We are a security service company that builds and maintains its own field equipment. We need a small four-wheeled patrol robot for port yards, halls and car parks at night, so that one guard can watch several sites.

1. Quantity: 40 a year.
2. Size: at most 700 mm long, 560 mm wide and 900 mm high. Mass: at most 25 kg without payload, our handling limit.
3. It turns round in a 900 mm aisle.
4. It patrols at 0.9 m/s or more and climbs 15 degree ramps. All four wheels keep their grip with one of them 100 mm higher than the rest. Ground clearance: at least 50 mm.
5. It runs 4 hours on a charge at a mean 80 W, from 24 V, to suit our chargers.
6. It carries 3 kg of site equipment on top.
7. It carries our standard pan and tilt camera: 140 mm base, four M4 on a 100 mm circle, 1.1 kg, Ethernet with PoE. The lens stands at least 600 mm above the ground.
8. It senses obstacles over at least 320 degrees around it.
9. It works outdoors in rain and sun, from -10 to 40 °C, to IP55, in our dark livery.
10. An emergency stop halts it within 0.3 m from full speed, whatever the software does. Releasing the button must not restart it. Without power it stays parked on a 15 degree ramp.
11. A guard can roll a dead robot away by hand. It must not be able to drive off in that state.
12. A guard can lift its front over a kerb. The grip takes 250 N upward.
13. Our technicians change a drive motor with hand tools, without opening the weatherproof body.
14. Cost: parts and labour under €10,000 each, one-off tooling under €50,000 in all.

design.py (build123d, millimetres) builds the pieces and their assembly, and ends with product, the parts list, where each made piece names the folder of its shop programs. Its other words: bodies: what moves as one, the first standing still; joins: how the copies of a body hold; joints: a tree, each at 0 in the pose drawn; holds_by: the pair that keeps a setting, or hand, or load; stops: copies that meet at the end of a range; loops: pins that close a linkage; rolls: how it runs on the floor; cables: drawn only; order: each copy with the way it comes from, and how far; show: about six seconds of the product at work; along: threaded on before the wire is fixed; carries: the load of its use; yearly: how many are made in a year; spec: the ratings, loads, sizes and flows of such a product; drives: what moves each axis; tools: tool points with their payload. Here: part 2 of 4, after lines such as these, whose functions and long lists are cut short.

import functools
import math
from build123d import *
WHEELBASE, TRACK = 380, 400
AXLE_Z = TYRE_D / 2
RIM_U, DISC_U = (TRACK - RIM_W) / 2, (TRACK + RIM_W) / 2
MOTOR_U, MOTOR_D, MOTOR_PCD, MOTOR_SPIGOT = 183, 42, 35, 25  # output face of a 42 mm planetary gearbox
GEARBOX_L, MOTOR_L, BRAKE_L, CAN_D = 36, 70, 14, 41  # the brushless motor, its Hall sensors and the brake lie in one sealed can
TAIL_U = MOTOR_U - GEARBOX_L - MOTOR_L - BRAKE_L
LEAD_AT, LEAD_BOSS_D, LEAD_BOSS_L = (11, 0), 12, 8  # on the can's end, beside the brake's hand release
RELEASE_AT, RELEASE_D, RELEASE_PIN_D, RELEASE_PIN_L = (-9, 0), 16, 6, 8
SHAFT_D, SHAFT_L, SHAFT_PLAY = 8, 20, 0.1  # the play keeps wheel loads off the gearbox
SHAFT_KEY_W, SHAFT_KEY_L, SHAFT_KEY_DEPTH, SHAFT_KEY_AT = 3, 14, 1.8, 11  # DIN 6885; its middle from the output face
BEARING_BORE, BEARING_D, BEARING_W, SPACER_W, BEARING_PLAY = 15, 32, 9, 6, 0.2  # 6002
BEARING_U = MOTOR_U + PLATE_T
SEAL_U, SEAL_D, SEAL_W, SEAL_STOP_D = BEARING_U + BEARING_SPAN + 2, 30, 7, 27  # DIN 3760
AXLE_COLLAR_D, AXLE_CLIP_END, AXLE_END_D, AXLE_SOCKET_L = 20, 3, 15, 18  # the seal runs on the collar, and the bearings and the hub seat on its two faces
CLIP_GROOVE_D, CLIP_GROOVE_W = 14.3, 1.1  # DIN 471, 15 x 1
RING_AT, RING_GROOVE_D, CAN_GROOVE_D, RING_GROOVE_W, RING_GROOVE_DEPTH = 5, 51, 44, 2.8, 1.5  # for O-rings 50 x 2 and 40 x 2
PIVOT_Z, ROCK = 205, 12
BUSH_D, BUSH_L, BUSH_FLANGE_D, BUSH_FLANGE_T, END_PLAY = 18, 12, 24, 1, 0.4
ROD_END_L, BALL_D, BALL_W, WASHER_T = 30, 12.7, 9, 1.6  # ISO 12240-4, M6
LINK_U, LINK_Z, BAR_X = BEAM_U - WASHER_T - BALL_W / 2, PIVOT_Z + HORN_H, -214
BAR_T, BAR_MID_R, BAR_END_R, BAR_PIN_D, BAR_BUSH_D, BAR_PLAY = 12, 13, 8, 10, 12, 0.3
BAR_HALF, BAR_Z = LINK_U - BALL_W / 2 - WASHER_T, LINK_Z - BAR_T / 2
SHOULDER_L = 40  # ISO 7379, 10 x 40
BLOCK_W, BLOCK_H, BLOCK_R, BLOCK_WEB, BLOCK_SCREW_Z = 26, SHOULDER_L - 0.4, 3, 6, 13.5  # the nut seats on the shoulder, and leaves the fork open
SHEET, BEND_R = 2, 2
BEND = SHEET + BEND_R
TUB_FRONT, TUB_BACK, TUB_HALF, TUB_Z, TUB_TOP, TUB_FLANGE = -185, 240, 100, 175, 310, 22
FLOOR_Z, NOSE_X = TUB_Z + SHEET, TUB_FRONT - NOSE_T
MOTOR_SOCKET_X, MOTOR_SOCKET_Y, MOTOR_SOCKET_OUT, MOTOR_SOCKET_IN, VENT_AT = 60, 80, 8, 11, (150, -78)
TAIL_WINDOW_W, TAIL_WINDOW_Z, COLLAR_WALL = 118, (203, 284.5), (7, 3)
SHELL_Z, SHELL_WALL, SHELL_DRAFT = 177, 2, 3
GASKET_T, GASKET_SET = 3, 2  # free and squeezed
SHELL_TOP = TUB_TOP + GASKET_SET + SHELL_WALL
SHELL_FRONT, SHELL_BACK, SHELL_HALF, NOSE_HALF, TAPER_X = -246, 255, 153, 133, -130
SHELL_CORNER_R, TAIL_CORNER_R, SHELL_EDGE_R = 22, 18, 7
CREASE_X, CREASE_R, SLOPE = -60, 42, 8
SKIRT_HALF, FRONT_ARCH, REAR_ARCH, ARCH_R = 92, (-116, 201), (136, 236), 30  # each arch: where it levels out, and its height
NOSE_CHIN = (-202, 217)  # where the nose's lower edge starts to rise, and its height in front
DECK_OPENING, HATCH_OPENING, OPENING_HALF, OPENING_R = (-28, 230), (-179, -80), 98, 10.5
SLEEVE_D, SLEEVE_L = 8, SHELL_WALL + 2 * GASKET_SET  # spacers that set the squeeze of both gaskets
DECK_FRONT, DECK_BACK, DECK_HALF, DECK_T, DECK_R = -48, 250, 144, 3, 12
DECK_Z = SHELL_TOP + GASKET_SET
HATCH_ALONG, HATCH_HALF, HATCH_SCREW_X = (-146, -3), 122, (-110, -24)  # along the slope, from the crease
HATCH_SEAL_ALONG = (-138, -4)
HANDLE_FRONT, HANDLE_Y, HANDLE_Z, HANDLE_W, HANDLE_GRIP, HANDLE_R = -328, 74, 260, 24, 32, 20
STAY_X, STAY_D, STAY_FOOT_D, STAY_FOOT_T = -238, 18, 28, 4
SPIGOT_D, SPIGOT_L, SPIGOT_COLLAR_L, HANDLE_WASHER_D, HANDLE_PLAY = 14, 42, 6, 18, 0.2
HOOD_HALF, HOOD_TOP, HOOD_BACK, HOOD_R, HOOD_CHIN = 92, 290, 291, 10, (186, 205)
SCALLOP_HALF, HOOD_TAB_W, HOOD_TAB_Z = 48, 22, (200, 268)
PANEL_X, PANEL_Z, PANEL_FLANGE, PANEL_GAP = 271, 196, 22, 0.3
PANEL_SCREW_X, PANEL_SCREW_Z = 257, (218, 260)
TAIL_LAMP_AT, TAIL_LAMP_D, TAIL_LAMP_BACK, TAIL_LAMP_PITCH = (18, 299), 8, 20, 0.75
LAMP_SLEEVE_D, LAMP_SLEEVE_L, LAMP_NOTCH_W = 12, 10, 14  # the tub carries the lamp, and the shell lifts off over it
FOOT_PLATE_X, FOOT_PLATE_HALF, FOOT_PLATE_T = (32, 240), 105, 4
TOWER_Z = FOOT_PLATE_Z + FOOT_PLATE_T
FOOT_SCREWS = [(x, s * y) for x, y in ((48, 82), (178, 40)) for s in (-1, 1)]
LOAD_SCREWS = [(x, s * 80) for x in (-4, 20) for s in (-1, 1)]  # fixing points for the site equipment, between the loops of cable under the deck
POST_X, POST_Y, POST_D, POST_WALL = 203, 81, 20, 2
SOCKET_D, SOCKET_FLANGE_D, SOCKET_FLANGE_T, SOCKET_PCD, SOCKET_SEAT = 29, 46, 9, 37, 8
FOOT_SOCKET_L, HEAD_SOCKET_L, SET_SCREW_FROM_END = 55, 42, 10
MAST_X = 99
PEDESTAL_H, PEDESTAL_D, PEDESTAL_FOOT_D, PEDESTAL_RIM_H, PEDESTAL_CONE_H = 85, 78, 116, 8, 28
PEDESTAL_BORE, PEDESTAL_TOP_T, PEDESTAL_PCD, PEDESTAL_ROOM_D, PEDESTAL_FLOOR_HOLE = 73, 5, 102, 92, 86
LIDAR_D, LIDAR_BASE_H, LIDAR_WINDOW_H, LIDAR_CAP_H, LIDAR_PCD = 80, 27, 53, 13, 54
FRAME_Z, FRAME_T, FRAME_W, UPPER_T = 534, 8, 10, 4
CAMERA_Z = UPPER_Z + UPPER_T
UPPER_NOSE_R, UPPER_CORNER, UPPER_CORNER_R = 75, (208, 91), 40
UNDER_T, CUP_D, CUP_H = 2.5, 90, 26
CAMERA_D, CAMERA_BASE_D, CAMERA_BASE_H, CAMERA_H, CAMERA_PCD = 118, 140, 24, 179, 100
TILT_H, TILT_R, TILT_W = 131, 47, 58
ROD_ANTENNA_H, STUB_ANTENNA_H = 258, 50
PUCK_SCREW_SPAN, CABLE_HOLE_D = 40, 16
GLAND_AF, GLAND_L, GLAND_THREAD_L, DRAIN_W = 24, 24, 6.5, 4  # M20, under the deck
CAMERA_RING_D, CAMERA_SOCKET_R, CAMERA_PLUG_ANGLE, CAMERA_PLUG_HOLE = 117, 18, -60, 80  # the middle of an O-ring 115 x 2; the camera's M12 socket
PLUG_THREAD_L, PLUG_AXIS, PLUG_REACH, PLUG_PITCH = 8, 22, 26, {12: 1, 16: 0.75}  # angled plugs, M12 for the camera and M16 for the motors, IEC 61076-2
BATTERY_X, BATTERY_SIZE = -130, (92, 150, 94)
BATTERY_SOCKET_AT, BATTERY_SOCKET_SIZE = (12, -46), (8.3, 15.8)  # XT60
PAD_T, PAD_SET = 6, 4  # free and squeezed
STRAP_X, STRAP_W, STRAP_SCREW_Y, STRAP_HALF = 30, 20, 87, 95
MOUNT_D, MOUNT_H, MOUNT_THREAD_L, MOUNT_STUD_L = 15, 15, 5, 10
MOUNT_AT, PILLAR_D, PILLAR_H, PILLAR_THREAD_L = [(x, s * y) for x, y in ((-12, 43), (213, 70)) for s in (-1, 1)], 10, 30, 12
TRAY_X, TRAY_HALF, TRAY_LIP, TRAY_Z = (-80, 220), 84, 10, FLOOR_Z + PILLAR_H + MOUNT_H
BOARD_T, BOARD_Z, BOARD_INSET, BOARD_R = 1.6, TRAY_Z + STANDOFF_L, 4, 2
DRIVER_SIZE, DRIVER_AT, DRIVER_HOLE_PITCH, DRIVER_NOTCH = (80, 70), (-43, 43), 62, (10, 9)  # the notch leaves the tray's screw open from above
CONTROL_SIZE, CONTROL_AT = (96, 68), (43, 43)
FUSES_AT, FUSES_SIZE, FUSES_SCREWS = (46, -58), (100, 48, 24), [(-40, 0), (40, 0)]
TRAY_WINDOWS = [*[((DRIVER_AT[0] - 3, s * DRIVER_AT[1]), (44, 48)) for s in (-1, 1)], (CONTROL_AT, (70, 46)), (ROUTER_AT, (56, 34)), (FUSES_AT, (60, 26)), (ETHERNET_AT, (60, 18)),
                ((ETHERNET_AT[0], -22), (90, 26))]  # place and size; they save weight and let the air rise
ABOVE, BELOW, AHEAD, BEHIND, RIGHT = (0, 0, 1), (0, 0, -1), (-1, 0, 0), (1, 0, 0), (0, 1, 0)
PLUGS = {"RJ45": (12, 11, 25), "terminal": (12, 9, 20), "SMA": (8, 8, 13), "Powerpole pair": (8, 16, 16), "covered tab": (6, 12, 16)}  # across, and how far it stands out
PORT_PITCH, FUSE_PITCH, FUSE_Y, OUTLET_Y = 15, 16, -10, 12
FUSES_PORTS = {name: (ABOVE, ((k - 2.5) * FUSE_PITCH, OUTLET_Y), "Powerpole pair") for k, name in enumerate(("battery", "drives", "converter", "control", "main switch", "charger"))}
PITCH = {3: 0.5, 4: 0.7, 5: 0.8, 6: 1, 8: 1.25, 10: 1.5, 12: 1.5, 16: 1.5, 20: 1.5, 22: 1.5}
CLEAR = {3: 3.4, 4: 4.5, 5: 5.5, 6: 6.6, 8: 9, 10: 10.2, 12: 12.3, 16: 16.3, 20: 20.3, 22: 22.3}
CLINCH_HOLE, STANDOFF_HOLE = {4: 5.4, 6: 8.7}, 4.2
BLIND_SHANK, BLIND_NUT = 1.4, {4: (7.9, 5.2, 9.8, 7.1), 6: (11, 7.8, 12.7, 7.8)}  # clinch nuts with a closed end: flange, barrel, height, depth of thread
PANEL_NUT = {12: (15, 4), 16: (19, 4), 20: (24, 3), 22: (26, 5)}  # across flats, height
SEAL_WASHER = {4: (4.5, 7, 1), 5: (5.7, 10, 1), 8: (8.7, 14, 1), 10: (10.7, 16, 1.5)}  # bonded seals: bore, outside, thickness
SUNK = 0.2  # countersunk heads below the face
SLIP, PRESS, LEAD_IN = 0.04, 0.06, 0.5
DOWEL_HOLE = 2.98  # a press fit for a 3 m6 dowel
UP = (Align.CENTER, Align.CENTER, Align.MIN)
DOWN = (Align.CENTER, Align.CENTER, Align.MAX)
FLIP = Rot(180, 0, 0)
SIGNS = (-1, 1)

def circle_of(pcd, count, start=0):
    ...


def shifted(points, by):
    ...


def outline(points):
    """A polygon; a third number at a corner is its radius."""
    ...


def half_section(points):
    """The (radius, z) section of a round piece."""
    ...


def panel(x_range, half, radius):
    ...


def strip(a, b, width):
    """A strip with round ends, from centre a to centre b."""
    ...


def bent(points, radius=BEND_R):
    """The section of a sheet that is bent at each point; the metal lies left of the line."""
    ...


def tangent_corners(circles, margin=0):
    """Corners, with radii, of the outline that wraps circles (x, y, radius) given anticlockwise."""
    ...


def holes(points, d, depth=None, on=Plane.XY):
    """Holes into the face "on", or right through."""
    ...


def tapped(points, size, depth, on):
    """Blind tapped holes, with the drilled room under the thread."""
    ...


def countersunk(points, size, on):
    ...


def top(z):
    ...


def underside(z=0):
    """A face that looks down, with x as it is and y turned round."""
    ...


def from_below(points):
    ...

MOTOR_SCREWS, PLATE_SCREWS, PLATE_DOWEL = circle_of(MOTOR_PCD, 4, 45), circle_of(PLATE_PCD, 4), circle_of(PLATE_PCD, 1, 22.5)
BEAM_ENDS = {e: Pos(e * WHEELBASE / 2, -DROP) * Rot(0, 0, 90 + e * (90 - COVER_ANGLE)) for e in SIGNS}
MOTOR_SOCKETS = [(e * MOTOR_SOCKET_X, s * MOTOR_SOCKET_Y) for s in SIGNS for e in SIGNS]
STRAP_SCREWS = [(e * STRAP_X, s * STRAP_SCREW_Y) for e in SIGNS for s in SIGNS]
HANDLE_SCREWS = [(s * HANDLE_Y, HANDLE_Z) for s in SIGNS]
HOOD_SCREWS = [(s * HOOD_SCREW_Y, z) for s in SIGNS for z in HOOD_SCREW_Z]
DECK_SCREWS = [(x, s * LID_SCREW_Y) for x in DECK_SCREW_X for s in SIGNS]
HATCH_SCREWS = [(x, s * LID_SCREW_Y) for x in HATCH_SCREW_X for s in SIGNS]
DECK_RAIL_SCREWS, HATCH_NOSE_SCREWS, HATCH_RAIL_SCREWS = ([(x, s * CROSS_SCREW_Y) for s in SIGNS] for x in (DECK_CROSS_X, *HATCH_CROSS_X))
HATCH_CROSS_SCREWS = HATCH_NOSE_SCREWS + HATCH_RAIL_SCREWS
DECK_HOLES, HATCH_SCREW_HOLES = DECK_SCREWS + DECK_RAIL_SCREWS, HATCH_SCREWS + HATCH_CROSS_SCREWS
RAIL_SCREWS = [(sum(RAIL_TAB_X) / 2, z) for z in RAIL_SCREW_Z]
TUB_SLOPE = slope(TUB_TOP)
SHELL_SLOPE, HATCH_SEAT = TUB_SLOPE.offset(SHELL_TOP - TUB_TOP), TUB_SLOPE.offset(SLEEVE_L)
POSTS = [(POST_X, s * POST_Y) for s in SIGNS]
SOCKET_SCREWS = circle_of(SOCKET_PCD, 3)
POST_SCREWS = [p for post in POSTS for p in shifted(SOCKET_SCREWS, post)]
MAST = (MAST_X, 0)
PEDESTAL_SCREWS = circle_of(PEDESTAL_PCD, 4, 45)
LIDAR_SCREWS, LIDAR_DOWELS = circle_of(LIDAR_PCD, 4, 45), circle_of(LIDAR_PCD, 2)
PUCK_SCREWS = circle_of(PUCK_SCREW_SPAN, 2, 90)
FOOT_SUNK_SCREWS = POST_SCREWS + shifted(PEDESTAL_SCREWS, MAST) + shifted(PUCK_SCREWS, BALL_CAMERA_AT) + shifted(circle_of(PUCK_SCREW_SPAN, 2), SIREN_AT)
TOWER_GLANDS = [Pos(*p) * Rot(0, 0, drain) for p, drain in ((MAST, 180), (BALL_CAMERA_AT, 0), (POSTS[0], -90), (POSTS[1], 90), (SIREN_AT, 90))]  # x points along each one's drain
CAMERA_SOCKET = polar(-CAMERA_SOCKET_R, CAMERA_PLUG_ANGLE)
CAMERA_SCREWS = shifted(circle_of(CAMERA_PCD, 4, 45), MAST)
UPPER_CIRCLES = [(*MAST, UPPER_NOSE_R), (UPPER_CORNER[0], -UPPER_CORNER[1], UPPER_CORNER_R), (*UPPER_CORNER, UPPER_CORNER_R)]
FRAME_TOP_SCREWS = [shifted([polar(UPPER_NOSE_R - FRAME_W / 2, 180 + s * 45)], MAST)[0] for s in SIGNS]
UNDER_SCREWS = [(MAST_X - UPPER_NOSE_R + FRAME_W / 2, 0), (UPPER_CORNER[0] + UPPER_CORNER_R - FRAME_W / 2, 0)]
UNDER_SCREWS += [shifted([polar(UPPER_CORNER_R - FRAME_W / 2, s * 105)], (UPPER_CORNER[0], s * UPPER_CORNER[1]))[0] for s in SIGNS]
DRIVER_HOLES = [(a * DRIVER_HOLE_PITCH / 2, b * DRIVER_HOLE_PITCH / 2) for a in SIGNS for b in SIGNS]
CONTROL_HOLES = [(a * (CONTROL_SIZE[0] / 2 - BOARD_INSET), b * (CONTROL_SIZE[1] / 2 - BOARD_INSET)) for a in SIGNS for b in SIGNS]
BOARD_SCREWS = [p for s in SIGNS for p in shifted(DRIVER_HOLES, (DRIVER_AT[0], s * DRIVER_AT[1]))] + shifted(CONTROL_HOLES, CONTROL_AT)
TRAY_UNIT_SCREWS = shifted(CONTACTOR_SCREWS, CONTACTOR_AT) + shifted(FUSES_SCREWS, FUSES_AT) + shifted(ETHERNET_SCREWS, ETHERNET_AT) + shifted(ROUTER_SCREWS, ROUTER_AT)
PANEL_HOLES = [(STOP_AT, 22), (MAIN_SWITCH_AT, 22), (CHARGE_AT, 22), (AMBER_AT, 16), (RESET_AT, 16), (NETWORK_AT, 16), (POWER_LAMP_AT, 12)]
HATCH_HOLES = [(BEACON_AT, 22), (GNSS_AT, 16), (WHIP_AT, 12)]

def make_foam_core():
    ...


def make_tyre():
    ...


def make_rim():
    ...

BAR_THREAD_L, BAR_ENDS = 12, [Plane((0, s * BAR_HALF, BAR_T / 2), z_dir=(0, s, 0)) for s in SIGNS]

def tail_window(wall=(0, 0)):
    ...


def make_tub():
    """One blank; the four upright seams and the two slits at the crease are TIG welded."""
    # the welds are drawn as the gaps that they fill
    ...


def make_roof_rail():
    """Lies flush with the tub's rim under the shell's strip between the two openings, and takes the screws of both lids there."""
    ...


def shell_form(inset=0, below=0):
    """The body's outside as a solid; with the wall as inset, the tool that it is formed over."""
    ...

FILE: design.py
def shell_trims():
    """What the router takes away: under the sides (x, z), round the hood and the tail lamp (y, z), and the two openings (x, y)."""
    low, hood = SHELL_Z - 20, HOOD_HALF + 1
    arches = [outline([(SHELL_FRONT - 20, low), (-SKIRT_HALF, low), (-SKIRT_HALF, SHELL_Z), (*FRONT_ARCH, ARCH_R), (NOSE_CHIN[0], FRONT_ARCH[1], 25),
                       (SHELL_FRONT + SHELL_CORNER_R + 2, NOSE_CHIN[1], 6), (SHELL_FRONT - 20, NOSE_CHIN[1])]),
              outline([(SKIRT_HALF, low), (SHELL_BACK + 20, low), (SHELL_BACK + 20, REAR_ARCH[1]), (*REAR_ARCH, ARCH_R), (SKIRT_HALF, SHELL_Z)])]
    (left, right), over = [TAIL_LAMP_AT[0] + s * LAMP_NOTCH_W / 2 for s in SIGNS], TAIL_LAMP_AT[1] + LAMP_NOTCH_W / 2
    notch = outline([(-hood, low), (hood, low), (hood, HOOD_TOP + 1, HOOD_R + SHEET + 1), (right, HOOD_TOP + 1), (right, over), (left, over), (left, HOOD_TOP + 1),
                     (-hood, HOOD_TOP + 1, HOOD_R + SHEET + 1)])
    return arches, notch, [panel(x, OPENING_HALF, OPENING_R) for x in (DECK_OPENING, HATCH_OPENING)]


SHELL_SCREW_HOLE, SHELL_STAY_HOLE = SLEEVE_D + 2, STAY_D + 2  # wide, so that the plastic can grow


@functools.cache
def make_body_shell():
    """The roof leaves the forming tool thicker than the sides; under the lids and their gaskets, the router skims its outside to the wall's size."""
    # drawn with that wall all over
    arches, notch, openings = shell_trims()
    with BuildPart() as shell:
        add(shell_form())
        add(shell_form(SHELL_WALL, 1), mode=Mode.SUBTRACT)
        for arch in arches:
            extrude(Plane.XZ * arch, SHELL_HALF + 5, both=True, mode=Mode.SUBTRACT)
        extrude(Plane.YZ.offset(TUB_BACK) * notch, 20, dir=(1, 0, 0), mode=Mode.SUBTRACT)
        for opening in openings:
            extrude(top(SHELL_TOP) * opening, 40, both=True, mode=Mode.SUBTRACT)
        holes(DECK_HOLES, SHELL_SCREW_HOLE, 10, top(SHELL_TOP + 1))
        holes(HATCH_SCREW_HOLES, SHELL_SCREW_HOLE, 10, HATCH_SEAT)
        holes(HANDLE_SCREWS, SHELL_STAY_HOLE, 20, Plane.YZ.offset(SHELL_FRONT + 15))
    return shell.part


def rim_gasket(end, opening, screws):
    """One half of the seal under the shell: a frame round one opening, on the tub's rim and the roof rail, from the crease to its end."""
    out, butt = TUB_HALF + TUB_FLANGE, -math.copysign(0.2, end)  # the halves press on each other
    with BuildPart() as gasket:
        extrude(outline([(butt, out), (end, out, 4), (end, -out, 4), (butt, -out)]), GASKET_T, dir=(0, 0, 1))
        extrude(panel([x - CREASE_X for x in opening], OPENING_HALF + 2, OPENING_R), GASKET_T, mode=Mode.SUBTRACT)
        holes(screws, SLEEVE_D)
    return gasket.part


@functools.cache
def make_rear_rim_gasket():
    return rim_gasket(TUB_BACK + 1 - CREASE_X, DECK_OPENING, shifted(DECK_HOLES, (-CREASE_X, 0)))


@functools.cache
def make_front_rim_gasket():
    return rim_gasket(HATCH_SEAL_ALONG[0], HATCH_OPENING, HATCH_SCREW_HOLES)


@functools.cache
def make_deck():
    with BuildPart() as deck:
        extrude(panel((DECK_FRONT, DECK_BACK), DECK_HALF, DECK_R), DECK_T)
        holes(DECK_HOLES, CLEAR[4])
        holes(FOOT_SCREWS + LOAD_SCREWS, CLINCH_HOLE[6])
        holes([gland.position for gland in TOWER_GLANDS], CLEAR[20])
    return deck.part


@functools.cache
def make_deck_gasket():
    with BuildPart() as gasket:
        extrude(panel((DECK_FRONT + 1, DECK_BACK - 9), TUB_HALF + TUB_FLANGE, DECK_R), GASKET_T)
        extrude(panel(DECK_OPENING, OPENING_HALF + 2, OPENING_R), GASKET_T, mode=Mode.SUBTRACT)
        holes(DECK_HOLES, SLEEVE_D)
    return gasket.part


@functools.cache
def make_battery_hatch():
    with BuildPart() as hatch:
        extrude(panel(HATCH_ALONG, HATCH_HALF, DECK_R), SHEET)
        holes(HATCH_SCREW_HOLES, CLEAR[4])
        for at, size in HATCH_HOLES:
            holes([at], CLEAR[size])
    return hatch.part


@functools.cache
def make_hatch_gasket():
    with BuildPart() as gasket:
        extrude(panel(HATCH_SEAL_ALONG, HATCH_HALF - 2, DECK_R - 2), GASKET_T)
        extrude(panel([x - CREASE_X for x in HATCH_OPENING], OPENING_HALF + 2, OPENING_R), GASKET_T, mode=Mode.SUBTRACT)
        holes(HATCH_SCREW_HOLES, SLEEVE_D)
    return gasket.part


HANDLE_ROOT = STAY_X - SPIGOT_COLLAR_L  # where the arms end


@functools.cache
def make_carry_handle():
    """z = 0 is its middle."""
    out, inner, grip = HANDLE_Y + HANDLE_W / 2, HANDLE_Y - HANDLE_W / 2, HANDLE_FRONT + HANDLE_GRIP
    with BuildPart() as handle:
        extrude(outline([(HANDLE_ROOT, -out), (HANDLE_ROOT, -inner), (grip, -inner, 10), (grip, inner, 10), (HANDLE_ROOT, inner), (HANDLE_ROOT, out),
                         (HANDLE_FRONT, out, HANDLE_R), (HANDLE_FRONT, -out, HANDLE_R)]), HANDLE_W / 2, both=True)
        fillet([e for e in handle.edges() if abs(e.center().Z) > HANDLE_W / 2 - 0.1 and e.center().X < HANDLE_ROOT - 0.1], 5)
        bores = [(y, 0) for y, _ in HANDLE_SCREWS]
        holes(bores, SPIGOT_D + 0.3, on=Plane.YZ)
        holes(bores, HANDLE_WASHER_D + 0.6, HANDLE_ROOT - HANDLE_FRONT, Plane.YZ.offset(STAY_X - SPIGOT_L + HANDLE_PLAY))  # the wide washers hold it by these shoulders
    return handle.part


def spigot_profile():
    r, collar = SPIGOT_D / 2, STAY_D / 2
    return [(r - LEAD_IN, SPIGOT_L), (r, SPIGOT_L - LEAD_IN), (r, SPIGOT_COLLAR_L), (collar, SPIGOT_COLLAR_L), (collar, 0)]


@functools.cache
def make_handle_spigot():
    """The screw clamps metal on metal, and the handle's arm is caught between the collar and the washer."""
    with BuildPart() as spigot:
        revolve(half_section([(0, SPIGOT_L), *spigot_profile(), (0, 0)]), Axis.Z)
        Hole(CLEAR[6] / 2)
    return spigot.part


STAY_L, STAY_THREAD_L = NOSE_X - STAY_X, 14


def stay_profile():
    r, foot = STAY_D / 2, STAY_FOOT_D / 2
    return [(r - LEAD_IN, STAY_L), (r, STAY_L - LEAD_IN), (r, STAY_FOOT_T), (foot, STAY_FOOT_T), (foot, 0)]


@functools.cache
def make_handle_stay():
    with BuildPart() as stay:
        revolve(half_section([(0, STAY_L), *stay_profile(), (0, 0)]), Axis.Z)
        for end in (top(STAY_L), underside()):
            tapped([(0, 0)], 6, STAY_THREAD_L, end)
    return stay.part


@functools.cache
def make_panel_hood():
    start, (tab_low, tab_high) = TUB_BACK + BEND + 1, HOOD_TAB_Z
    with BuildPart() as hood:
        extrude(Plane.YZ.offset(start) * bent([(HOOD_HALF, HOOD_CHIN[0]), (HOOD_HALF, HOOD_TOP), (-HOOD_HALF, HOOD_TOP), (-HOOD_HALF, HOOD_CHIN[0])], HOOD_R), HOOD_BACK - start, dir=(1, 0, 0))
        extrude(Plane.XZ * outline([(start, HOOD_CHIN[0]), (PANEL_SCREW_X + 6, HOOD_CHIN[0], 8), (HOOD_BACK, HOOD_CHIN[1], 8), (HOOD_BACK, HOOD_TOP), (start, HOOD_TOP)]), HOOD_HALF, both=True, mode=Mode.INTERSECT)
        extrude(top(HOOD_TOP) * outline([(HOOD_BACK, -SCALLOP_HALF - 14), (HOOD_BACK, SCALLOP_HALF + 14), (PANEL_X, SCALLOP_HALF, 10), (PANEL_X, -SCALLOP_HALF, 10)]), SHEET, dir=(0, 0, -1), mode=Mode.SUBTRACT)
        for s in SIGNS:  # tabs that the tub carries it by
            tab = [(start + 1, s * HOOD_HALF), (TUB_BACK, s * HOOD_HALF), (TUB_BACK, s * (HOOD_HALF - HOOD_TAB_W))][::s]
            extrude(top(tab_low) * bent(tab), tab_high - tab_low, dir=(0, 0, 1))
        holes(HOOD_SCREWS, CLEAR[4], on=Plane.YZ)
        holes([(PANEL_SCREW_X, z) for z in PANEL_SCREW_Z], CLEAR[4], on=Plane.XZ)
    return hood.part


PANEL_HALF = HOOD_HALF - SHEET


@functools.cache
def make_control_panel():
    back, inner, high, low = PANEL_X - PANEL_FLANGE, PANEL_HALF - BEND - 1, HOOD_TOP - SHEET - PANEL_GAP, PANEL_Z + BEND + 1
    with BuildPart() as face:
        extrude(top(low + 2) * bent([(back, -PANEL_HALF), (PANEL_X, -PANEL_HALF), (PANEL_X, PANEL_HALF), (back, PANEL_HALF)]), high - HOOD_R - 4 - low, dir=(0, 0, 1))
        extrude(Plane.XZ * bent([(TUB_BACK + 3, PANEL_Z), (PANEL_X, PANEL_Z), (PANEL_X, low + 1)]), inner, both=True)
        extrude(Plane.YZ.offset(PANEL_X) * outline([(-inner, low), (inner, low), (inner, high, 6), (-inner, high, 6)]), SHEET, dir=(-1, 0, 0))
        holes([(PANEL_SCREW_X, z) for z in PANEL_SCREW_Z], CLINCH_HOLE[4], on=Plane.XZ)
        for at, size in PANEL_HOLES:
            holes([at], CLEAR[size], SHEET, Plane.YZ.offset(PANEL_X))
    return face.part


def collar_ring(length):
    with BuildPart() as collar:
        extrude(tail_window(COLLAR_WALL), length)
        extrude(tail_window(), length, mode=Mode.SUBTRACT)
    return collar.part


@functools.cache
def make_panel_collar():
    """Closes the room behind the control panel against the tub."""
    return collar_ring(PANEL_X - SHEET - TUB_BACK - 2 * GASKET_SET)


@functools.cache
def make_collar_gasket():
    return collar_ring(GASKET_T)


# ---------------------------------------------------------------- inside the tub
@functools.cache
def make_battery_tray():
    half = BATTERY_SIZE[0] / 2 + 0.3 + SHEET
    with BuildPart() as tray:
        extrude(Plane.XZ * bent([(-half, 18), (-half, 0), (half, 0), (half, 18)]), STRAP_HALF, both=True)
        holes(STRAP_SCREWS, CLEAR[5])
    return tray.part


@functools.cache
def make_battery_pad():
    with BuildPart() as pad:
        extrude(panel((4 - BATTERY_SIZE[0] / 2, BATTERY_SIZE[0] / 2 - 4), BATTERY_SIZE[1] / 2 - 4, 5), PAD_T)
    return pad.part


@functools.cache
def make_battery_strap():
    leg, high = BATTERY_SIZE[1] / 2 + 0.3, PAD_SET + BATTERY_SIZE[2]
    with BuildPart() as strap:
        extrude(Plane.YZ * bent([(-STRAP_HALF, 0), (-leg, 0), (-leg, high), (leg, high), (leg, 0), (STRAP_HALF, 0)]), STRAP_W / 2, both=True)
        holes([(0, s * STRAP_SCREW_Y) for s in SIGNS], CLEAR[5])
    return strap.part


@functools.cache
def make_electronics_tray():
    """Its lips point down, clear of the plugs."""
    with BuildPart() as tray:
        extrude(Plane.YZ.offset(TRAY_X[0]) * bent([(TRAY_HALF, SHEET - TRAY_LIP), (TRAY_HALF, SHEET), (-TRAY_HALF, SHEET), (-TRAY_HALF, SHEET - TRAY_LIP)]), TRAY_X[1] - TRAY_X[0], dir=(1, 0, 0))
        holes(MOUNT_AT + TRAY_UNIT_SCREWS, CLEAR[4])
        holes(BOARD_SCREWS, STANDOFF_HOLE)
        with BuildSketch():
            for place, size in TRAY_WINDOWS:
                with Locations(place):
                    RectangleRounded(*size, 5)
        extrude(amount=SHEET, mode=Mode.SUBTRACT)
    return tray.part


def bare_board(size, screws, notch=None):
    with BuildPart() as board:
        with BuildSketch():
            RectangleRounded(*size, BOARD_R)
            if notch:
                with Locations((0, size[1] / 2)):
                    RectangleRounded(notch[0], 2 * notch[1], BOARD_R, mode=Mode.SUBTRACT)
        extrude(amount=BOARD_T)
        holes(screws, 3.2)
    return board.part


@functools.cache
def make_control_board():
    return bare_board(CONTROL_SIZE, CONTROL_HOLES)


@functools.cache
def make_driver_board():
    return bare_board(DRIVER_SIZE, DRIVER_HOLES, DRIVER_NOTCH)


# ---------------------------------------------------------------- tower
@functools.cache
def make_foot_plate():
    with BuildPart() as plate:
        extrude(panel(FOOT_PLATE_X, FOOT_PLATE_HALF, 12), FOOT_PLATE_T)
        holes(FOOT_SCREWS, CLEAR[6])
        with BuildSketch():  # pockets that hold the glands' nuts, each with a drain to the edge
            with Locations(*TOWER_GLANDS[1:]):
                RegularPolygon(PANEL_NUT[20][0] / 2 + 0.3, 6, major_radius=False)
            with Locations(MAST):
                Circle(PEDESTAL_FLOOR_HOLE / 2)
            with Locations(*TOWER_GLANDS):
                Rectangle(FOOT_PLATE_HALF, DRAIN_W, align=(Align.MIN, Align.CENTER))
        extrude(amount=FOOT_PLATE_T, mode=Mode.SUBTRACT)
        countersunk(from_below(FOOT_SUNK_SCREWS), 4, underside())
    return plate.part


def socket_profiles(length):
    """Outside and inside, each from the mouth to the flange."""
    r, flange, bore, c = SOCKET_D / 2, SOCKET_FLANGE_D / 2, POST_D / 2 + 0.05, LEAD_IN
    outside = [(r - 2, length), (r, length - 2), (r, SOCKET_FLANGE_T), (flange - 1, SOCKET_FLANGE_T), (flange, SOCKET_FLANGE_T - 1), (flange, 0)]
    return outside, [(bore + c, length), (bore, length - c), (bore, SOCKET_SEAT), (CABLE_HOLE_D / 2, SOCKET_SEAT), (CABLE_HOLE_D / 2, 1), (CABLE_HOLE_D / 2 + 1, 0)]


def set_screw_face(length):
    return Plane((SOCKET_D / 2, 0, length - SET_SCREW_FROM_END), z_dir=(1, 0, 0))


def post_socket(length):
    outside, inside = socket_profiles(length)
    with BuildPart() as socket:
        revolve(half_section(outside + inside[::-1]), Axis.Z)
        holes(SOCKET_SCREWS, 4)
        holes([(0, 0)], 4, SOCKET_D / 2, set_screw_face(length))
    return socket.part


@functools.cache
def make_foot_socket():
    return post_socket(FOOT_SOCKET_L)


@functools.cache
def make_head_socket():
    return post_socket(HEAD_SOCKET_L)


POST_L = FRAME_Z - TOWER_Z - 2 * SOCKET_SEAT


@functools.cache
def make_post():
    with BuildPart() as post:
        Cylinder(POST_D / 2, POST_L, align=UP)
        Hole(POST_D / 2 - POST_WALL)
    return post.part


def pedestal_profiles():
    """Outside and inside, each from the top to the foot."""
    r, foot, bore, room, hole, roof = PEDESTAL_D / 2, PEDESTAL_FOOT_D / 2, PEDESTAL_BORE / 2, PEDESTAL_ROOM_D / 2, CABLE_HOLE_D / 2 + 4, PEDESTAL_H - PEDESTAL_TOP_T
    outside = [(r - LEAD_IN, PEDESTAL_H), (r, PEDESTAL_H - LEAD_IN), (r, PEDESTAL_CONE_H), (foot, PEDESTAL_RIM_H), (foot, 0)]
    return outside, [(hole, PEDESTAL_H), (hole, roof), (bore, roof), (bore, PEDESTAL_CONE_H - 2), (room, PEDESTAL_RIM_H + 8), (room, 0)]


PEDESTAL_THREAD_L = 7.5


@functools.cache
def make_lidar_pedestal():
    outside, inside = pedestal_profiles()
    with BuildPart() as pedestal:
        revolve(half_section(outside + inside[::-1]), Axis.Z)
        tapped(PEDESTAL_SCREWS, 4, PEDESTAL_THREAD_L, underside())
        holes(LIDAR_SCREWS, CLEAR[4], PEDESTAL_TOP_T, top(PEDESTAL_H))
        holes(LIDAR_DOWELS, DOWEL_HOLE, PEDESTAL_TOP_T, top(PEDESTAL_H))
    return pedestal.part


def upper_outline(margin=0):
    return outline(tangent_corners(UPPER_CIRCLES, margin))


@functools.cache
def make_upper_plate():
    with BuildPart() as plate:
        extrude(upper_outline(), UPPER_T, dir=(0, 0, 1))
        countersunk(POST_SCREWS + FRAME_TOP_SCREWS, 4, top(UPPER_T))
        holes(CAMERA_SCREWS, CLEAR[4])
        holes([MAST], CAMERA_PLUG_HOLE)  # the camera's base closes and stiffens it
        with BuildSketch(top(UPPER_T)):  # for the O-ring under the camera
            with Locations(MAST):
                Circle((CAMERA_RING_D + RING_GROOVE_W) / 2)
                Circle((CAMERA_RING_D - RING_GROOVE_W) / 2, mode=Mode.SUBTRACT)
        extrude(amount=-RING_GROOVE_DEPTH, mode=Mode.SUBTRACT)
        holes(POSTS, 12)  # tapped for the antennas' studs, which their wide feet steady
    return plate.part


@functools.cache
def make_plate_frame():
    """The band round the upper plate. Its pads, and the slots that lead cables to the posts."""
    pad = SOCKET_FLANGE_D / 2 + 2
    with BuildPart() as frame:
        with BuildSketch():
            add(upper_outline())
            add(upper_outline(-FRAME_W), mode=Mode.SUBTRACT)
            for x, y in POSTS:
                add(outline([(x - pad, y - math.copysign(pad, y), 8), (UPPER_CORNER[0] + UPPER_CORNER_R, y - math.copysign(pad, y)), (UPPER_CORNER[0] + UPPER_CORNER_R, 2 * y), (x - pad, 2 * y)]))
                add(strip((x - 2 * pad, y), (x, y), CABLE_HOLE_D), mode=Mode.SUBTRACT)
            add(upper_outline(), mode=Mode.INTERSECT)
        extrude(amount=FRAME_T)
        holes(POST_SCREWS, CLEAR[4])
        holes(FRAME_TOP_SCREWS + UNDER_SCREWS, 4)
    return frame.part


@functools.cache
def make_under_cover():
    """Closes the upper plate from below; the cup holds the camera's plug. z = 0 is its top."""
    r = CUP_D / 2
    with BuildPart() as cover:
        extrude(upper_outline(), UNDER_T, dir=(0, 0, -1))
        add(revolve(half_section([(0, 0), (0, -CUP_H), (r, -CUP_H, 4), (r, 0)]), Axis.Z, mode=Mode.PRIVATE).moved(Pos(*MAST)))
        holes([MAST], CUP_D - 2 * UNDER_T, CUP_H - UNDER_T)
        holes(shifted(circle_of(CUP_D - 2 * UNDER_T - DRAIN_W - 2, 4), MAST), DRAIN_W)  # drains
        holes(POSTS, SOCKET_FLANGE_D + 1)
        holes(UNDER_SCREWS, CLEAR[4])
    return cover.part


# ---------------------------------------------------------------- bought pieces, modelled simply
def turned_part(points):
    with BuildPart() as part:
        revolve(half_section(points), Axis.Z)
    return part.part


def ring(bore, d, length, z=0):
    return turned_part([(bore / 2, z), (d / 2, z), (d / 2, z + length), (bore / 2, z + length)])


@functools.cache
def screw(name):
    """ISO 4762, 7380, 10642 and 4026 screws, by their names."""
    kind, size = name.split(" M")
    d, length = map(int, size.split("x"))
    r, tip = d / 2, min(0.12 * d, 0.6)
    head, key = {"ISO4762": ([(h := {4: 3.5, 5: 4.25, 6: 5}.get(d, 0), 0), (h, 0.9 * d), (0.9 * h, d)], 0.8 * d),
                 "ISO7380": ([(h := {3: 2.85, 4: 3.8, 5: 4.75, 6: 5.25, 8: 7}[d], 0), (h, 0.08 * d), (0.8 * h, 0.35 * d), (0.45 * h, 0.55 * d)], 0.62 * d),
                 "ISO10642": ([(1.12 * d, 0)], 0.62 * d), "ISO4026": ([], 0.5 * d)}[kind]
    shank = [(0, -length), (r - tip, -length), (r, tip - length), (r, -0.62 * d if kind == "ISO10642" else 0)]
    crown = (shank + head)[-1][1]
    with BuildPart() as part:
        revolve(half_section([*shank, *head, (0, crown)]), Axis.Z)
        with BuildSketch(top(crown)):
            RegularPolygon(key / 2, 6, major_radius=False)
        extrude(amount=-0.35 * d, mode=Mode.SUBTRACT)
    return part.part


def hexagon(across, height, bore, collar=None):
    with BuildPart() as part:
        with BuildSketch():
            RegularPolygon(across / 2, 6, major_radius=False)
        extrude(amount=height)
        if collar:
            Cylinder(collar[0] / 2, collar[1], align=UP)
        Hole(bore / 2)
    return part.part


def clinch_nut(size, body=7.9, high=2):
    return turned_part([(size / 2, -0.9), (CLINCH_HOLE[size] / 2, -0.9), (CLINCH_HOLE[size] / 2, 0), (body / 2, 0), (body / 2, high), (size / 2, high)])


def blind_nut(size):
    """A clinch nut with a closed end, so that no water passes along its screw."""
    flange, barrel, high, depth = BLIND_NUT[size]
    shank, floor = CLINCH_HOLE[size] / 2, depth - BLIND_SHANK
    return turned_part([(size / 2, -BLIND_SHANK), (shank, -BLIND_SHANK), (shank, 0), (flange / 2, 0), (flange / 2, size / 2), (barrel / 2, size / 2), (barrel / 2, high, 1), (0, high), (0, floor), (size / 2, floor)])


def flanged_bush(bore, d, length, flange_d):
    """z = 0 is under the flange."""
    return turned_part([(bore / 2, BUSH_FLANGE_T), (flange_d / 2, BUSH_FLANGE_T), (flange_d / 2, 0), ((d + PRESS) / 2, 0), ((d + PRESS) / 2, BUSH_FLANGE_T - length), (bore / 2, BUSH_FLANGE_T - length)])


def cable_gland(leads):
    """z = 0 is the face that seals. Without its slit insert, the bore passes an RJ45 plug; leads: place and diameter of each hole in the insert."""
    r = GLAND_AF / 2 - 0.5
    with BuildPart() as gland:
        revolve(half_section([(0, 6), (7.5, 6), (7.5, -GLAND_THREAD_L), (10, -GLAND_THREAD_L), (10, 8), (r, 8), (r, GLAND_L - 5), (r - 3.5, GLAND_L), (0, GLAND_L)]), Axis.Z)
        add(hexagon(GLAND_AF, 4, 16))
        for place, d in leads:
            holes([place], d)
    return gland.part


def angled_plug(size):
    """z = 0 is the socket's face, and the lead leaves along x."""
    r = size / 2
    with BuildPart() as plug:
        revolve(half_section([(0, -PLUG_THREAD_L), (r, -PLUG_THREAD_L), (r, 0), (r + 1.5, 0), (r + 1.5, 11), (r + 0.5, 11), (r + 0.5, PLUG_AXIS + r + 1, 4), (0, PLUG_AXIS + r + 1)]), Axis.Z)
        with Locations(Pos(0, 0, PLUG_AXIS) * Rot(0, 90, 0)):
            Cone(r, r - 2, PLUG_REACH, align=UP)
    return plug.part


def motor_socket():
    """Goes in from the tub's inside, where z = 0 seals on the floor; its nut is outside."""
    out = -SHEET - MOTOR_SOCKET_OUT
    with BuildPart() as socket:
        revolve(half_section([(0, out + PLUG_THREAD_L + 1), (8, out + PLUG_THREAD_L + 1), (8, out), (10, out), (10, 1), (9, 1), (9, MOTOR_SOCKET_IN), (0, MOTOR_SOCKET_IN)]), Axis.Z)
        add(hexagon(*PANEL_NUT[20], 17))
    return socket.part


def sealant():
    """Closes the relief in a bottom corner of the tub; the origin is that corner's outside."""
    with BuildPart() as dab:
        Box(BEND + 1, BEND + 1, BEND + 2, align=Align.MIN)
        fillet([e for e in dab.edges().group_by(Axis.Z)[0] if min(e.center().X, e.center().Y) < 0.1], BEND - 1)
    return dab.part


def gearmotor():
    r, can, back = MOTOR_D / 2, CAN_D / 2, TAIL_U - MOTOR_U
    with BuildPart() as case:
        revolve(half_section([(0, 2), (MOTOR_SPIGOT / 2, 2), (MOTOR_SPIGOT / 2, 0), (r, 0), (r, -GEARBOX_L), (can, -GEARBOX_L), (can, back, 1.5), (0, back)]), Axis.Z)
        with Locations((*LEAD_AT, back)):
            Cylinder(LEAD_BOSS_D / 2, LEAD_BOSS_L, align=DOWN)
        holes([(0, 0)], SHAFT_D + 0.1, 12, top(2))
        holes([RELEASE_AT], RELEASE_PIN_D + 0.1, RELEASE_PIN_L, underside(back))
        holes(MOTOR_SCREWS, 4, 8)
    return case.part

def gearmotor_shaft():
    with BuildPart() as shaft:
        revolve(half_section([(0, -9.9), (SHAFT_D / 2, -9.9), (SHAFT_D / 2, SHAFT_L - LEAD_IN), (SHAFT_D / 2 - LEAD_IN, SHAFT_L), (0, SHAFT_L)]), Axis.Z)
        with BuildSketch(Plane.YZ.offset(SHAFT_D / 2 - SHAFT_KEY_DEPTH)):
            with Locations((0, SHAFT_KEY_AT)):
                SlotOverall(SHAFT_KEY_L, SHAFT_KEY_W, rotation=90)
        extrude(amount=SHAFT_KEY_W, mode=Mode.SUBTRACT)
    return shaft.part


def brake_release():
    """A quarter turn of this wing lifts the brake, opens the switch in its coil's circuit, and stays there by the unit's own detent. z = 0 is the can's end."""
    with BuildPart() as knob:
        revolve(half_section([(0, RELEASE_PIN_L - 0.1), (RELEASE_PIN_D / 2, RELEASE_PIN_L - 0.1), (RELEASE_PIN_D / 2, -0.1), (RELEASE_D / 2, -0.1), (RELEASE_D / 2, -3), (0, -3)]), Axis.Z)
        with BuildSketch(underside(-3)):
            SlotOverall(RELEASE_D - 1, 4, rotation=90)
        extrude(amount=8)
    return knob.part


def circlip():
    with BuildPart() as clip:
        add(ring(CLIP_GROOVE_D, 19, 1))
        Box(20, 2, 2, align=(Align.MIN, Align.CENTER, Align.MIN), mode=Mode.SUBTRACT)
    return clip.part


def shaft_seal():
    r, bore = SEAL_D / 2, AXLE_COLLAR_D / 2 - 0.04
    return turned_part([(r, 0), (r, SEAL_W), (bore + 0.5, SEAL_W), (bore + 0.5, 3.5), (bore, 2.5), (bore, 1.8), (bore + 1.5, 1), (bore + 2, SEAL_W - 1.5), (r - 1.5, SEAL_W - 1.5), (r - 1.5, 0)])


def rod_end():
    """The ball's middle is the origin, its bolt lies along z, and the shank along x."""
    with BuildPart() as eye:
        Cylinder(10, 6.75)
        revolve(outline([(7, 0), (7, 3.3), (14, 5), (ROD_END_L - 5, 5), (ROD_END_L - 5, 5.9), (ROD_END_L, 5.9), (ROD_END_L, 0)]), Axis.X)
        Sphere(BALL_D / 2 + 0.03, mode=Mode.SUBTRACT)
        holes([(0, 0)], 6, 14, Plane.YZ.offset(ROD_END_L))
    return eye.part


def rod_end_ball():
    with BuildPart() as ball:
        Sphere(BALL_D / 2)
        Box(2 * BALL_D, 2 * BALL_D, BALL_W, mode=Mode.INTERSECT)
        Hole(3.02)
    return ball.part


SHOULDER_THREAD_L = 13


def shoulder_screw():
    """z = 0 is the shoulder's end."""
    r, tip, crown = (BAR_PIN_D - SLIP) / 2, SHOULDER_THREAD_L, SHOULDER_L + 7
    with BuildPart() as part:
        revolve(half_section([(0, -tip), (3.4, -tip), (4, 0.6 - tip), (4, 0), (r, 0), (r, SHOULDER_L), (8, SHOULDER_L), (8, crown), (0, crown)]), Axis.Z)
        with BuildSketch(top(crown)):
            RegularPolygon(2.5, 6, major_radius=False)
        extrude(amount=-3, mode=Mode.SUBTRACT)
    return part.part


def key(width, length):
    with BuildPart() as part:
        with BuildSketch(Plane.YZ):
            SlotOverall(length, width, rotation=90)
        extrude(amount=width)
    return part.part


def pillar(d, length, depth):
    """Tapped M4 at both ends."""
    with BuildPart() as part:
        Cylinder(d / 2, length, align=UP)
        for end in (top(length), underside()):
            holes([(0, 0)], 4, depth, end)
    return part.part


def rubber_mount():
    """A stud below and a tapped hole above, both M4."""
    return turned_part([(0, -MOUNT_STUD_L), (1.5, -MOUNT_STUD_L), (2, 0.5 - MOUNT_STUD_L), (2, 0), (MOUNT_D / 2, 0), (MOUNT_D / 2, MOUNT_H), (2, MOUNT_H), (2, MOUNT_H - MOUNT_THREAD_L), (0, MOUNT_H - MOUNT_THREAD_L)])


UNIT_THREAD_L, PORT_DEPTH = 8, 1.5


def battery():
    with BuildPart() as pack:
        Box(*BATTERY_SIZE, align=UP)
        fillet(pack.edges(), 3)
        with Locations((*BATTERY_SOCKET_AT, BATTERY_SIZE[2])):
            Box(*BATTERY_SOCKET_SIZE, PORT_DEPTH, align=DOWN, mode=Mode.SUBTRACT)
    return pack.part


def socket_face(size, way, place):
    """Where a unit's plug stands. On a side, the place is counted to the right and up from its middle, as seen from outside."""
    middle = Vector(0, 0, size[2] / 2) + Vector(*[w * length / 2 for w, length in zip(way, size)])
    return Plane(middle, (1, 0, 0) if way == ABOVE else Vector(ABOVE).cross(Vector(way)), way).location * Pos(*place)


def boxed_unit(size, screws, ports, fins=0):
    """A cased unit that is screwed down from below."""
    # drawn with the harness's plugs in it
    length, width, height = size
    with BuildPart() as unit:
        Box(length, width, height, align=UP)
        fillet(unit.edges().filter_by(Axis.Z), 3)
        if fins:
            with Locations((0, 0, height)), GridLocations(length / (fins + 1), 1, fins, 1):
                Box(length / (2 * fins + 2), width - 16, 6, align=DOWN, mode=Mode.SUBTRACT)
        for way, place, plug in ports.values():
            with Locations(socket_face(size, way, place)):
                Box(*PLUGS[plug], align=UP)
        holes(screws, 4, UNIT_THREAD_L, underside())
    return unit.part


def fuse_block():
    """Each circuit has a keyed, touch-proof socket for both poles, and a blade fuse beside it."""
    case = boxed_unit(FUSES_SIZE, FUSES_SCREWS, FUSES_PORTS)
    with BuildPart() as block:
        add(case)
        with Locations((0, FUSE_Y, FUSES_SIZE[2])), GridLocations(FUSE_PITCH, 1, len(FUSES_PORTS), 1):
            Box(5.1, 19.1, 9, align=UP)  # ISO 8820-3
    return block.part


def panel_part(size, back, front):
    """A fitting whose threaded barrel goes through a panel; z = 0 is the panel's face."""
    return turned_part([(0, -back), (size / 2 - 1, -back), (size / 2 - 1, 2 - back), (size / 2, 2 - back), (size / 2, 0), *front])


def main_switch():
    with BuildPart() as switch:
        add(panel_part(22, 34, [(14.5, 0), (14.5, 4, 1.5), (10, 4), (10, 7), (0, 7)]))
        with Locations((0, 0, 7)):
            Box(6, 24, 10, align=UP)
    return switch.part


def puck(points):
    """A fitting that is screwed to the foot plate from below."""
    with BuildPart() as part:
        revolve(half_section(points), Axis.Z)
        holes(PUCK_SCREWS, 4, UNIT_THREAD_L, underside())
    return part.part


def lidar_base():
    with BuildPart() as base:
        add(turned_part([(0, 0), (LIDAR_D / 2, 0, 1), (LIDAR_D / 2, LIDAR_BASE_H), (0, LIDAR_BASE_H)]))
        holes(LIDAR_SCREWS, 4, UNIT_THREAD_L, underside())
        holes(LIDAR_DOWELS, 3.1, 5, underside())
    return base.part


def camera_base():
    r = CAMERA_BASE_D / 2
    with BuildPart() as base:
        revolve(half_section([(0, 0), (r, 0), (r, CAMERA_BASE_H - 12, 4), (CAMERA_D / 2, CAMERA_BASE_H), (0, CAMERA_BASE_H)]), Axis.Z)
        holes([(0, 0)], 50.1, 10, top(CAMERA_BASE_H))
        holes(circle_of(CAMERA_PCD, 4, 45), 4, UNIT_THREAD_L, underside())
        holes(from_below([CAMERA_SOCKET]), 12, PLUG_THREAD_L + 1, underside())
    return base.part


def camera_housing():
    """Turns on the base; the head fills a slot that looks ahead and up."""
    r, low = CAMERA_D / 2, CAMERA_BASE_H + 1
    with BuildPart() as housing:
        revolve(half_section([(0, low - 10.9), (25, low - 10.9), (25, low), (r, low), (r, CAMERA_H, 16), (0, CAMERA_H)]), Axis.Z)
        with BuildSketch(Plane.XZ):
            with Locations((0, TILT_H)):
                Circle(TILT_R + 1.5)
                with Locations((0, -TILT_R - 1.5)):
                    Rectangle(CAMERA_D, CAMERA_H, align=(Align.MAX, Align.MIN))
                Rectangle(2 * 22, CAMERA_H, align=(Align.CENTER, Align.MIN))
        extrude(amount=TILT_W / 2 + 1, both=True, mode=Mode.SUBTRACT)
        with Locations(Pos(0, 0, TILT_H) * Rot(90, 0, 0)):
            Cylinder(10.05, TILT_W + 20.2, mode=Mode.SUBTRACT)
    return housing.part


LENS_D, LENS_AT = 38, TILT_R - 7


def camera_head():
    with BuildPart() as head:
        Cylinder(TILT_R, TILT_W, rotation=(90, 0, 0))
        fillet(head.edges().filter_by(GeomType.CIRCLE), 7)
        Cylinder(10, TILT_W + 20, rotation=(90, 0, 0))
        holes([(0, 0)], LENS_D, TILT_R - LENS_AT + 1, Plane((-TILT_R - 1, 0, 0), z_dir=(-1, 0, 0)))
    return head.part


# ---------------------------------------------------------------- where things stand
SIDES = [Plane((0, 0, PIVOT_Z), x_dir=(-s, 0, 0), z_dir=(0, s, 0)).location for s in SIGNS]  # left, right
CORNERS = [(f * WHEELBASE / 2, s) for s in SIGNS for f in SIGNS]  # front left, rear left, front right, rear right
DRIVES = [side * BEAM_ENDS[-s * f] for side, s in zip(SIDES, SIGNS) for f in SIGNS]
TYRES = [Plane((x, s * TRACK / 2, AXLE_Z), x_dir=(1, 0, 0), z_dir=(0, -1, 0)).location for x, s in CORNERS]  # all arrows forward
WHEELS = [Plane((x, 0, AXLE_Z), x_dir=(-s, 0, 0), z_dir=(0, s, 0)).location for x, s in CORNERS]
ROOT, HATCH = [Location()], [HATCH_SEAT.location]
FORWARD, BACKWARD = Rot(0, -90, 0), Rot(0, 90, 0)
MIDDLE = [(0, 0)]


def at(frames, z, points=MIDDLE, turn=Location()):
    """Places at height z of each frame."""
    return [frame * Pos(x, y, z) * turn for frame in frames for x, y in points]


def across(x, points, turn=BACKWARD):
    """Places on the upright plane at x, for points (y, z)."""
    return [Pos(x, y, z) * turn for y, z in points]


def copies(shape, places):
    return [place * shape for place in places]


def thread(male, d, start, end, pitch=None):
    return {"male": male, "d": d, "pitch": pitch or PITCH[d], "from": list(start), "to": list(end)}


def threads(points, d, start, end, male=False):
    return [thread(male, d, (*p, start), (*p, end)) for p in points]


SCREWS = {  # those of the lids are opened for service and pass through the plastic shell, so they are locked dry
    "Motor screw, thread lock": "ISO10642 M4x12", "Plate screw, thread lock": "ISO4762 M4x12", "Axle screw, thread lock": "ISO10642 M6x16", "Housing screw, thread lock": "ISO4762 M5x16", "Cover screw, thread lock": "ISO7380 M4x12",
    "Rim screw, thread lock": "ISO4762 M5x12", "Disc screw, thread lock": "ISO7380 M3x8", "Rocker screw, thread lock": "ISO4762 M5x16", "Horn screw, thread lock": "ISO4762 M6x20", "Link screw, thread lock": "ISO4762 M6x20",
    "Pin screw, thread lock": "ISO10642 M6x16", "Bracket screw, thread lock": "ISO7380 M6x16", "Buffer screw, thread lock": "ISO7380 M8x20", "Member screw, thread lock": "ISO7380 M5x10", "Nose screw, thread lock": "ISO7380 M5x10", "Block screw, thread lock": "ISO10642 M6x16",
    "Stay screw, thread lock": "ISO10642 M6x16", "Handle screw, thread lock": "ISO4762 M6x55", "Strap screw, thread lock": "ISO7380 M4x10", "Tray screw, thread lock": "ISO7380 M4x6",
    "Unit screw, thread lock": "ISO7380 M4x8", "Board screw, thread lock": "ISO7380 M3x8", "Floor screw, thread lock": "ISO7380 M4x10", "Rail screw, thread lock": "ISO7380 M4x8", "Hood screw, thread lock": "ISO7380 M4x8",
    "Panel screw, thread lock": "ISO7380 M4x8", "Deck screw, nylon patch": "ISO7380 M4x14", "Hatch screw, nylon patch": "ISO7380 M4x14", "Sealed lid screw, nylon patch": "ISO7380 M4x16", "Foot plate screw, thread lock": "ISO7380 M6x12", "Tower screw, thread lock": "ISO10642 M4x10",
    "Post set screw, thread lock": "ISO4026 M4x4", "Lidar screw, thread lock": "ISO4762 M4x12", "Head screw, thread lock": "ISO10642 M4x20", "Frame screw, thread lock": "ISO10642 M4x10", "Camera screw, thread lock": "ISO7380 M4x10",
    "Under cover screw, thread lock": "ISO7380 M4x10"}
FITTINGS = {  # thread, length behind the face, outline in front of it
    "Stop button": (22, 38, [(6, 0), (6, 14), (15, 14), (15, 23, 4), (0, 25)]),
    "Charge socket": (22, 24, [(14, 0), (14, 3), (11.5, 3), (11.5, 15, 1.5), (0, 15)]),
    "Amber lamp": (16, 24, [(9.5, 0), (9.5, 9, 6), (0, 9)]),
    "Reset button": (16, 26, [(9.5, 0), (9.5, 3, 1), (6, 3), (6, 5), (0, 5)]),
    "Network socket": (16, 18, [(10, 0), (10, 3), (7.5, 3), (7.5, 13, 1), (0, 13)]),
    "Power lamp": (12, 16, [(7, 0), (7, 5, 3), (0, 5)]),
    "Beacon": (22, 14, [(17, 0), (17, 28, 11), (0, 28)]),
    "Satellite antenna": (16, 12, [(30, 0), (30, 32, 22), (0, 32)]),
    "Whip antenna": (12, 12, [(8, 0), (8, 6), (5, 8), (5, 24), (3.5, 28), (3, 54, 2), (0, 54)]),
    "Rod antenna": (12, 7, [(28, 0), (28, 6), (14, 26), (9, 36), (8, ROD_ANTENNA_H, 5), (0, ROD_ANTENNA_H)]),
    "Stub antenna": (12, 7, [(32, 0), (32, 10, 5), (9, 14), (7, STUB_ANTENNA_H, 5), (0, STUB_ANTENNA_H)]),
    "Vent": (12, 10, [(8.5, 0), (8.5, 7, 2), (0, 7)])}
FITTING_SIZE = {"Main switch": (22, 34), **{name: row[:2] for name, row in FITTINGS.items()}}
SET_SCREW_AT = [Pos(POST_D / 2 + 4, 0, length - SET_SCREW_FROM_END) * BACKWARD for length in (FOOT_SOCKET_L, HEAD_SOCKET_L)]
FOOT_SOCKETS, HEAD_SOCKETS = at(ROOT, TOWER_Z, POSTS), at(ROOT, FRAME_Z, POSTS, FLIP)
TILT_AT = (MAST_X, 0, CAMERA_Z + TILT_H)
HORN_BALLS, BAR_BALLS = [(0, s * LINK_U, LINK_Z) for s in SIGNS], [(BAR_X, s * LINK_U, LINK_Z) for s in SIGNS]
BAR_FACES = [Pos(BAR_X, 0, BAR_Z) * end.location for end in BAR_ENDS]
SHOULDER_END = Pos(BAR_X, 0, LINK_Z - BLOCK_H / 2 + SHOULDER_L)
MOTOR_PLUGS = [Pos(x, y, TUB_Z - MOTOR_SOCKET_OUT) * Rot(0, 0, math.copysign(90, -y)) * FLIP for x, y in MOTOR_SOCKETS]  # their leads leave toward the middle
CAMERA_PLUG = Pos(*MAST, CAMERA_Z) * Pos(*CAMERA_SOCKET) * Rot(0, 0, CAMERA_PLUG_ANGLE) * FLIP
RELEASES = at(DRIVES, TAIL_U, [RELEASE_AT])
GLAND_SEATS, TWIN_LEADS = at(TOWER_GLANDS, DECK_Z, turn=FLIP), [((-3, 0), 5), ((2.5, 0), 2.8)]
TAIL_LAMP_X = TUB_BACK + LAMP_SLEEVE_L
TUB_CORNERS = [Pos(x, s * TUB_HALF, TUB_Z) * Rot(0, 0, 90 * k) for k, (x, s) in enumerate(((TUB_FRONT, -1), (TUB_BACK, -1), (TUB_BACK, 1), (TUB_FRONT, 1)))]


def fastener(name, places):
    return copies(screw(SCREWS[name]), places)


def fitting(name):
    return panel_part(*FITTINGS[name])


def panel_nut(size):
    return hexagon(*PANEL_NUT[size], size)


def panel_nuts(size):
    return across(PANEL_X - SHEET, [p for p, d in PANEL_HOLES if d == size], FORWARD) + at(HATCH, 0, [p for p, d in HATCH_HOLES if d == size], FLIP)


if __name__ == "__main__":
    washer = ring(6.4, 12, WASHER_T)
    bearings = at(DRIVES, BEARING_U), at(DRIVES, BEARING_U + BEARING_W + SPACER_W)
    rail_screws = [Pos(x, 0, z) * Rot(-90 * s, 0, 0) for s in SIGNS for x, z in RAIL_SCREWS]
    lid_seats = at(ROOT, DECK_Z + DECK_T, DECK_RAIL_SCREWS) + at(HATCH, SHEET, HATCH_CROSS_SCREWS)
    m4_seal, m4_seal_t = ring(*SEAL_WASHER[4]), SEAL_WASHER[4][2]
    side_screws = [Pos(PANEL_SCREW_X, 0, z) * Rot(-90 * s, 0, 0) for s in SIGNS for z in PANEL_SCREW_Z]
    assembly = Compound(children=[
        Location() * make_tub(),  # Tub-1
        *copies(sealant(), TUB_CORNERS),  # Corner sealant
        Location() * make_roof_rail(),  # Roof rail-1
        *copies(clinch_nut(4), at(ROOT, TUB_TOP - SHEET, DECK_RAIL_SCREWS, FLIP) + at([TUB_SLOPE.location], -SHEET, HATCH_RAIL_SCREWS, FLIP) + at(rail_screws, TUB_HALF - 2 * SHEET, turn=FLIP)),  # Rail nut
        *copies(m4_seal, at(rail_screws, TUB_HALF)),  # Rail seal washer
        *fastener("Rail screw, thread lock", at(rail_screws, TUB_HALF + m4_seal_t)),  # Rail screw, thread lock
        Location() * make_body_shell(),  # Body shell-1
        Pos(CREASE_X, 0, TUB_TOP + GASKET_SET - GASKET_T) * make_rear_rim_gasket(),  # Rear rim gasket-1
        TUB_SLOPE.offset(GASKET_SET - GASKET_T).location * make_front_rim_gasket(),  # Front rim gasket-1
        *copies(ring(4.3, SLEEVE_D, SLEEVE_L), at(ROOT, TUB_TOP, DECK_HOLES) + at([TUB_SLOPE.location], 0, HATCH_SCREW_HOLES)),  # Lid sleeve
        Pos(0, 0, SHELL_TOP) * make_deck_gasket(),  # Deck gasket-1
        Pos(0, 0, DECK_Z) * make_deck(),  # Deck-1
        SHELL_SLOPE.location * make_hatch_gasket(),  # Hatch gasket-1
        HATCH_SEAT.location * make_battery_hatch(),  # Battery hatch-1
        Pos(0, 0, HANDLE_Z) * make_carry_handle(),  # Carry handle-1
        *copies(make_handle_stay(), across(NOSE_X, HANDLE_SCREWS, FORWARD)),  # Handle stay
        *copies(make_handle_spigot(), across(STAY_X, HANDLE_SCREWS, FORWARD)),  # Handle spigot
        Location() * make_panel_hood(),  # Panel hood-1
        Location() * make_control_panel(),  # Control panel-1
        Plane.YZ.offset(TUB_BACK + GASKET_SET).location * make_panel_collar(),  # Panel collar-1
        *copies(make_collar_gasket(), [Plane.YZ.offset(x).location for x in (TUB_BACK + GASKET_SET - GASKET_T, PANEL_X - SHEET - GASKET_SET)]),  # Collar gasket
        *copies(clinch_nut(4), at(ROOT, TUB_TOP - SHEET, DECK_SCREWS, FLIP) + at([TUB_SLOPE.location], -SHEET, HATCH_SCREWS, FLIP)),  # Tub nut
        *copies(blind_nut(4), across(TUB_BACK - SHEET, HOOD_SCREWS, FORWARD) + at([Pos(BATTERY_X, 0)], TUB_Z, STRAP_SCREWS, FLIP)),  # Blind nut
        *copies(clinch_nut(4), at(side_screws, PANEL_HALF - SHEET, turn=FLIP)),  # Panel clinch nut
        *copies(blind_nut(6), at(ROOT, DECK_Z, FOOT_SCREWS + LOAD_SCREWS, FLIP)),  # Deck nut
        *fastener("Deck screw, nylon patch", at(ROOT, DECK_Z + DECK_T, DECK_SCREWS)),  # Deck screw, nylon patch
        *fastener("Hatch screw, nylon patch", at(HATCH, SHEET, HATCH_SCREWS)),  # Hatch screw, nylon patch
        *copies(m4_seal, lid_seats),  # Lid seal washer
        *fastener("Sealed lid screw, nylon patch", at(lid_seats, m4_seal_t)),  # Sealed lid screw, nylon patch
        *fastener("Hood screw, thread lock", across(TUB_BACK + SHEET, HOOD_SCREWS)),  # Hood screw, thread lock
        *fastener("Panel screw, thread lock", at(side_screws, HOOD_HALF)),  # Panel screw, thread lock
        *fastener("Stay screw, thread lock", across(TUB_FRONT - SUNK, HANDLE_SCREWS)),  # Stay screw, thread lock
        *copies(ring(6.4, HANDLE_WASHER_D, WASHER_T), across(STAY_X - SPIGOT_L, HANDLE_SCREWS, FORWARD)),  # Handle washer
        *fastener("Handle screw, thread lock", across(STAY_X - SPIGOT_L - WASHER_T, HANDLE_SCREWS, FORWARD)),  # Handle screw, thread lock

        *copies(make_tyre(), TYRES),  # Tyre
        *copies(make_foam_core(), TYRES),  # Foam core
        *copies(make_rim(), at(WHEELS, RIM_U)),  # Rim
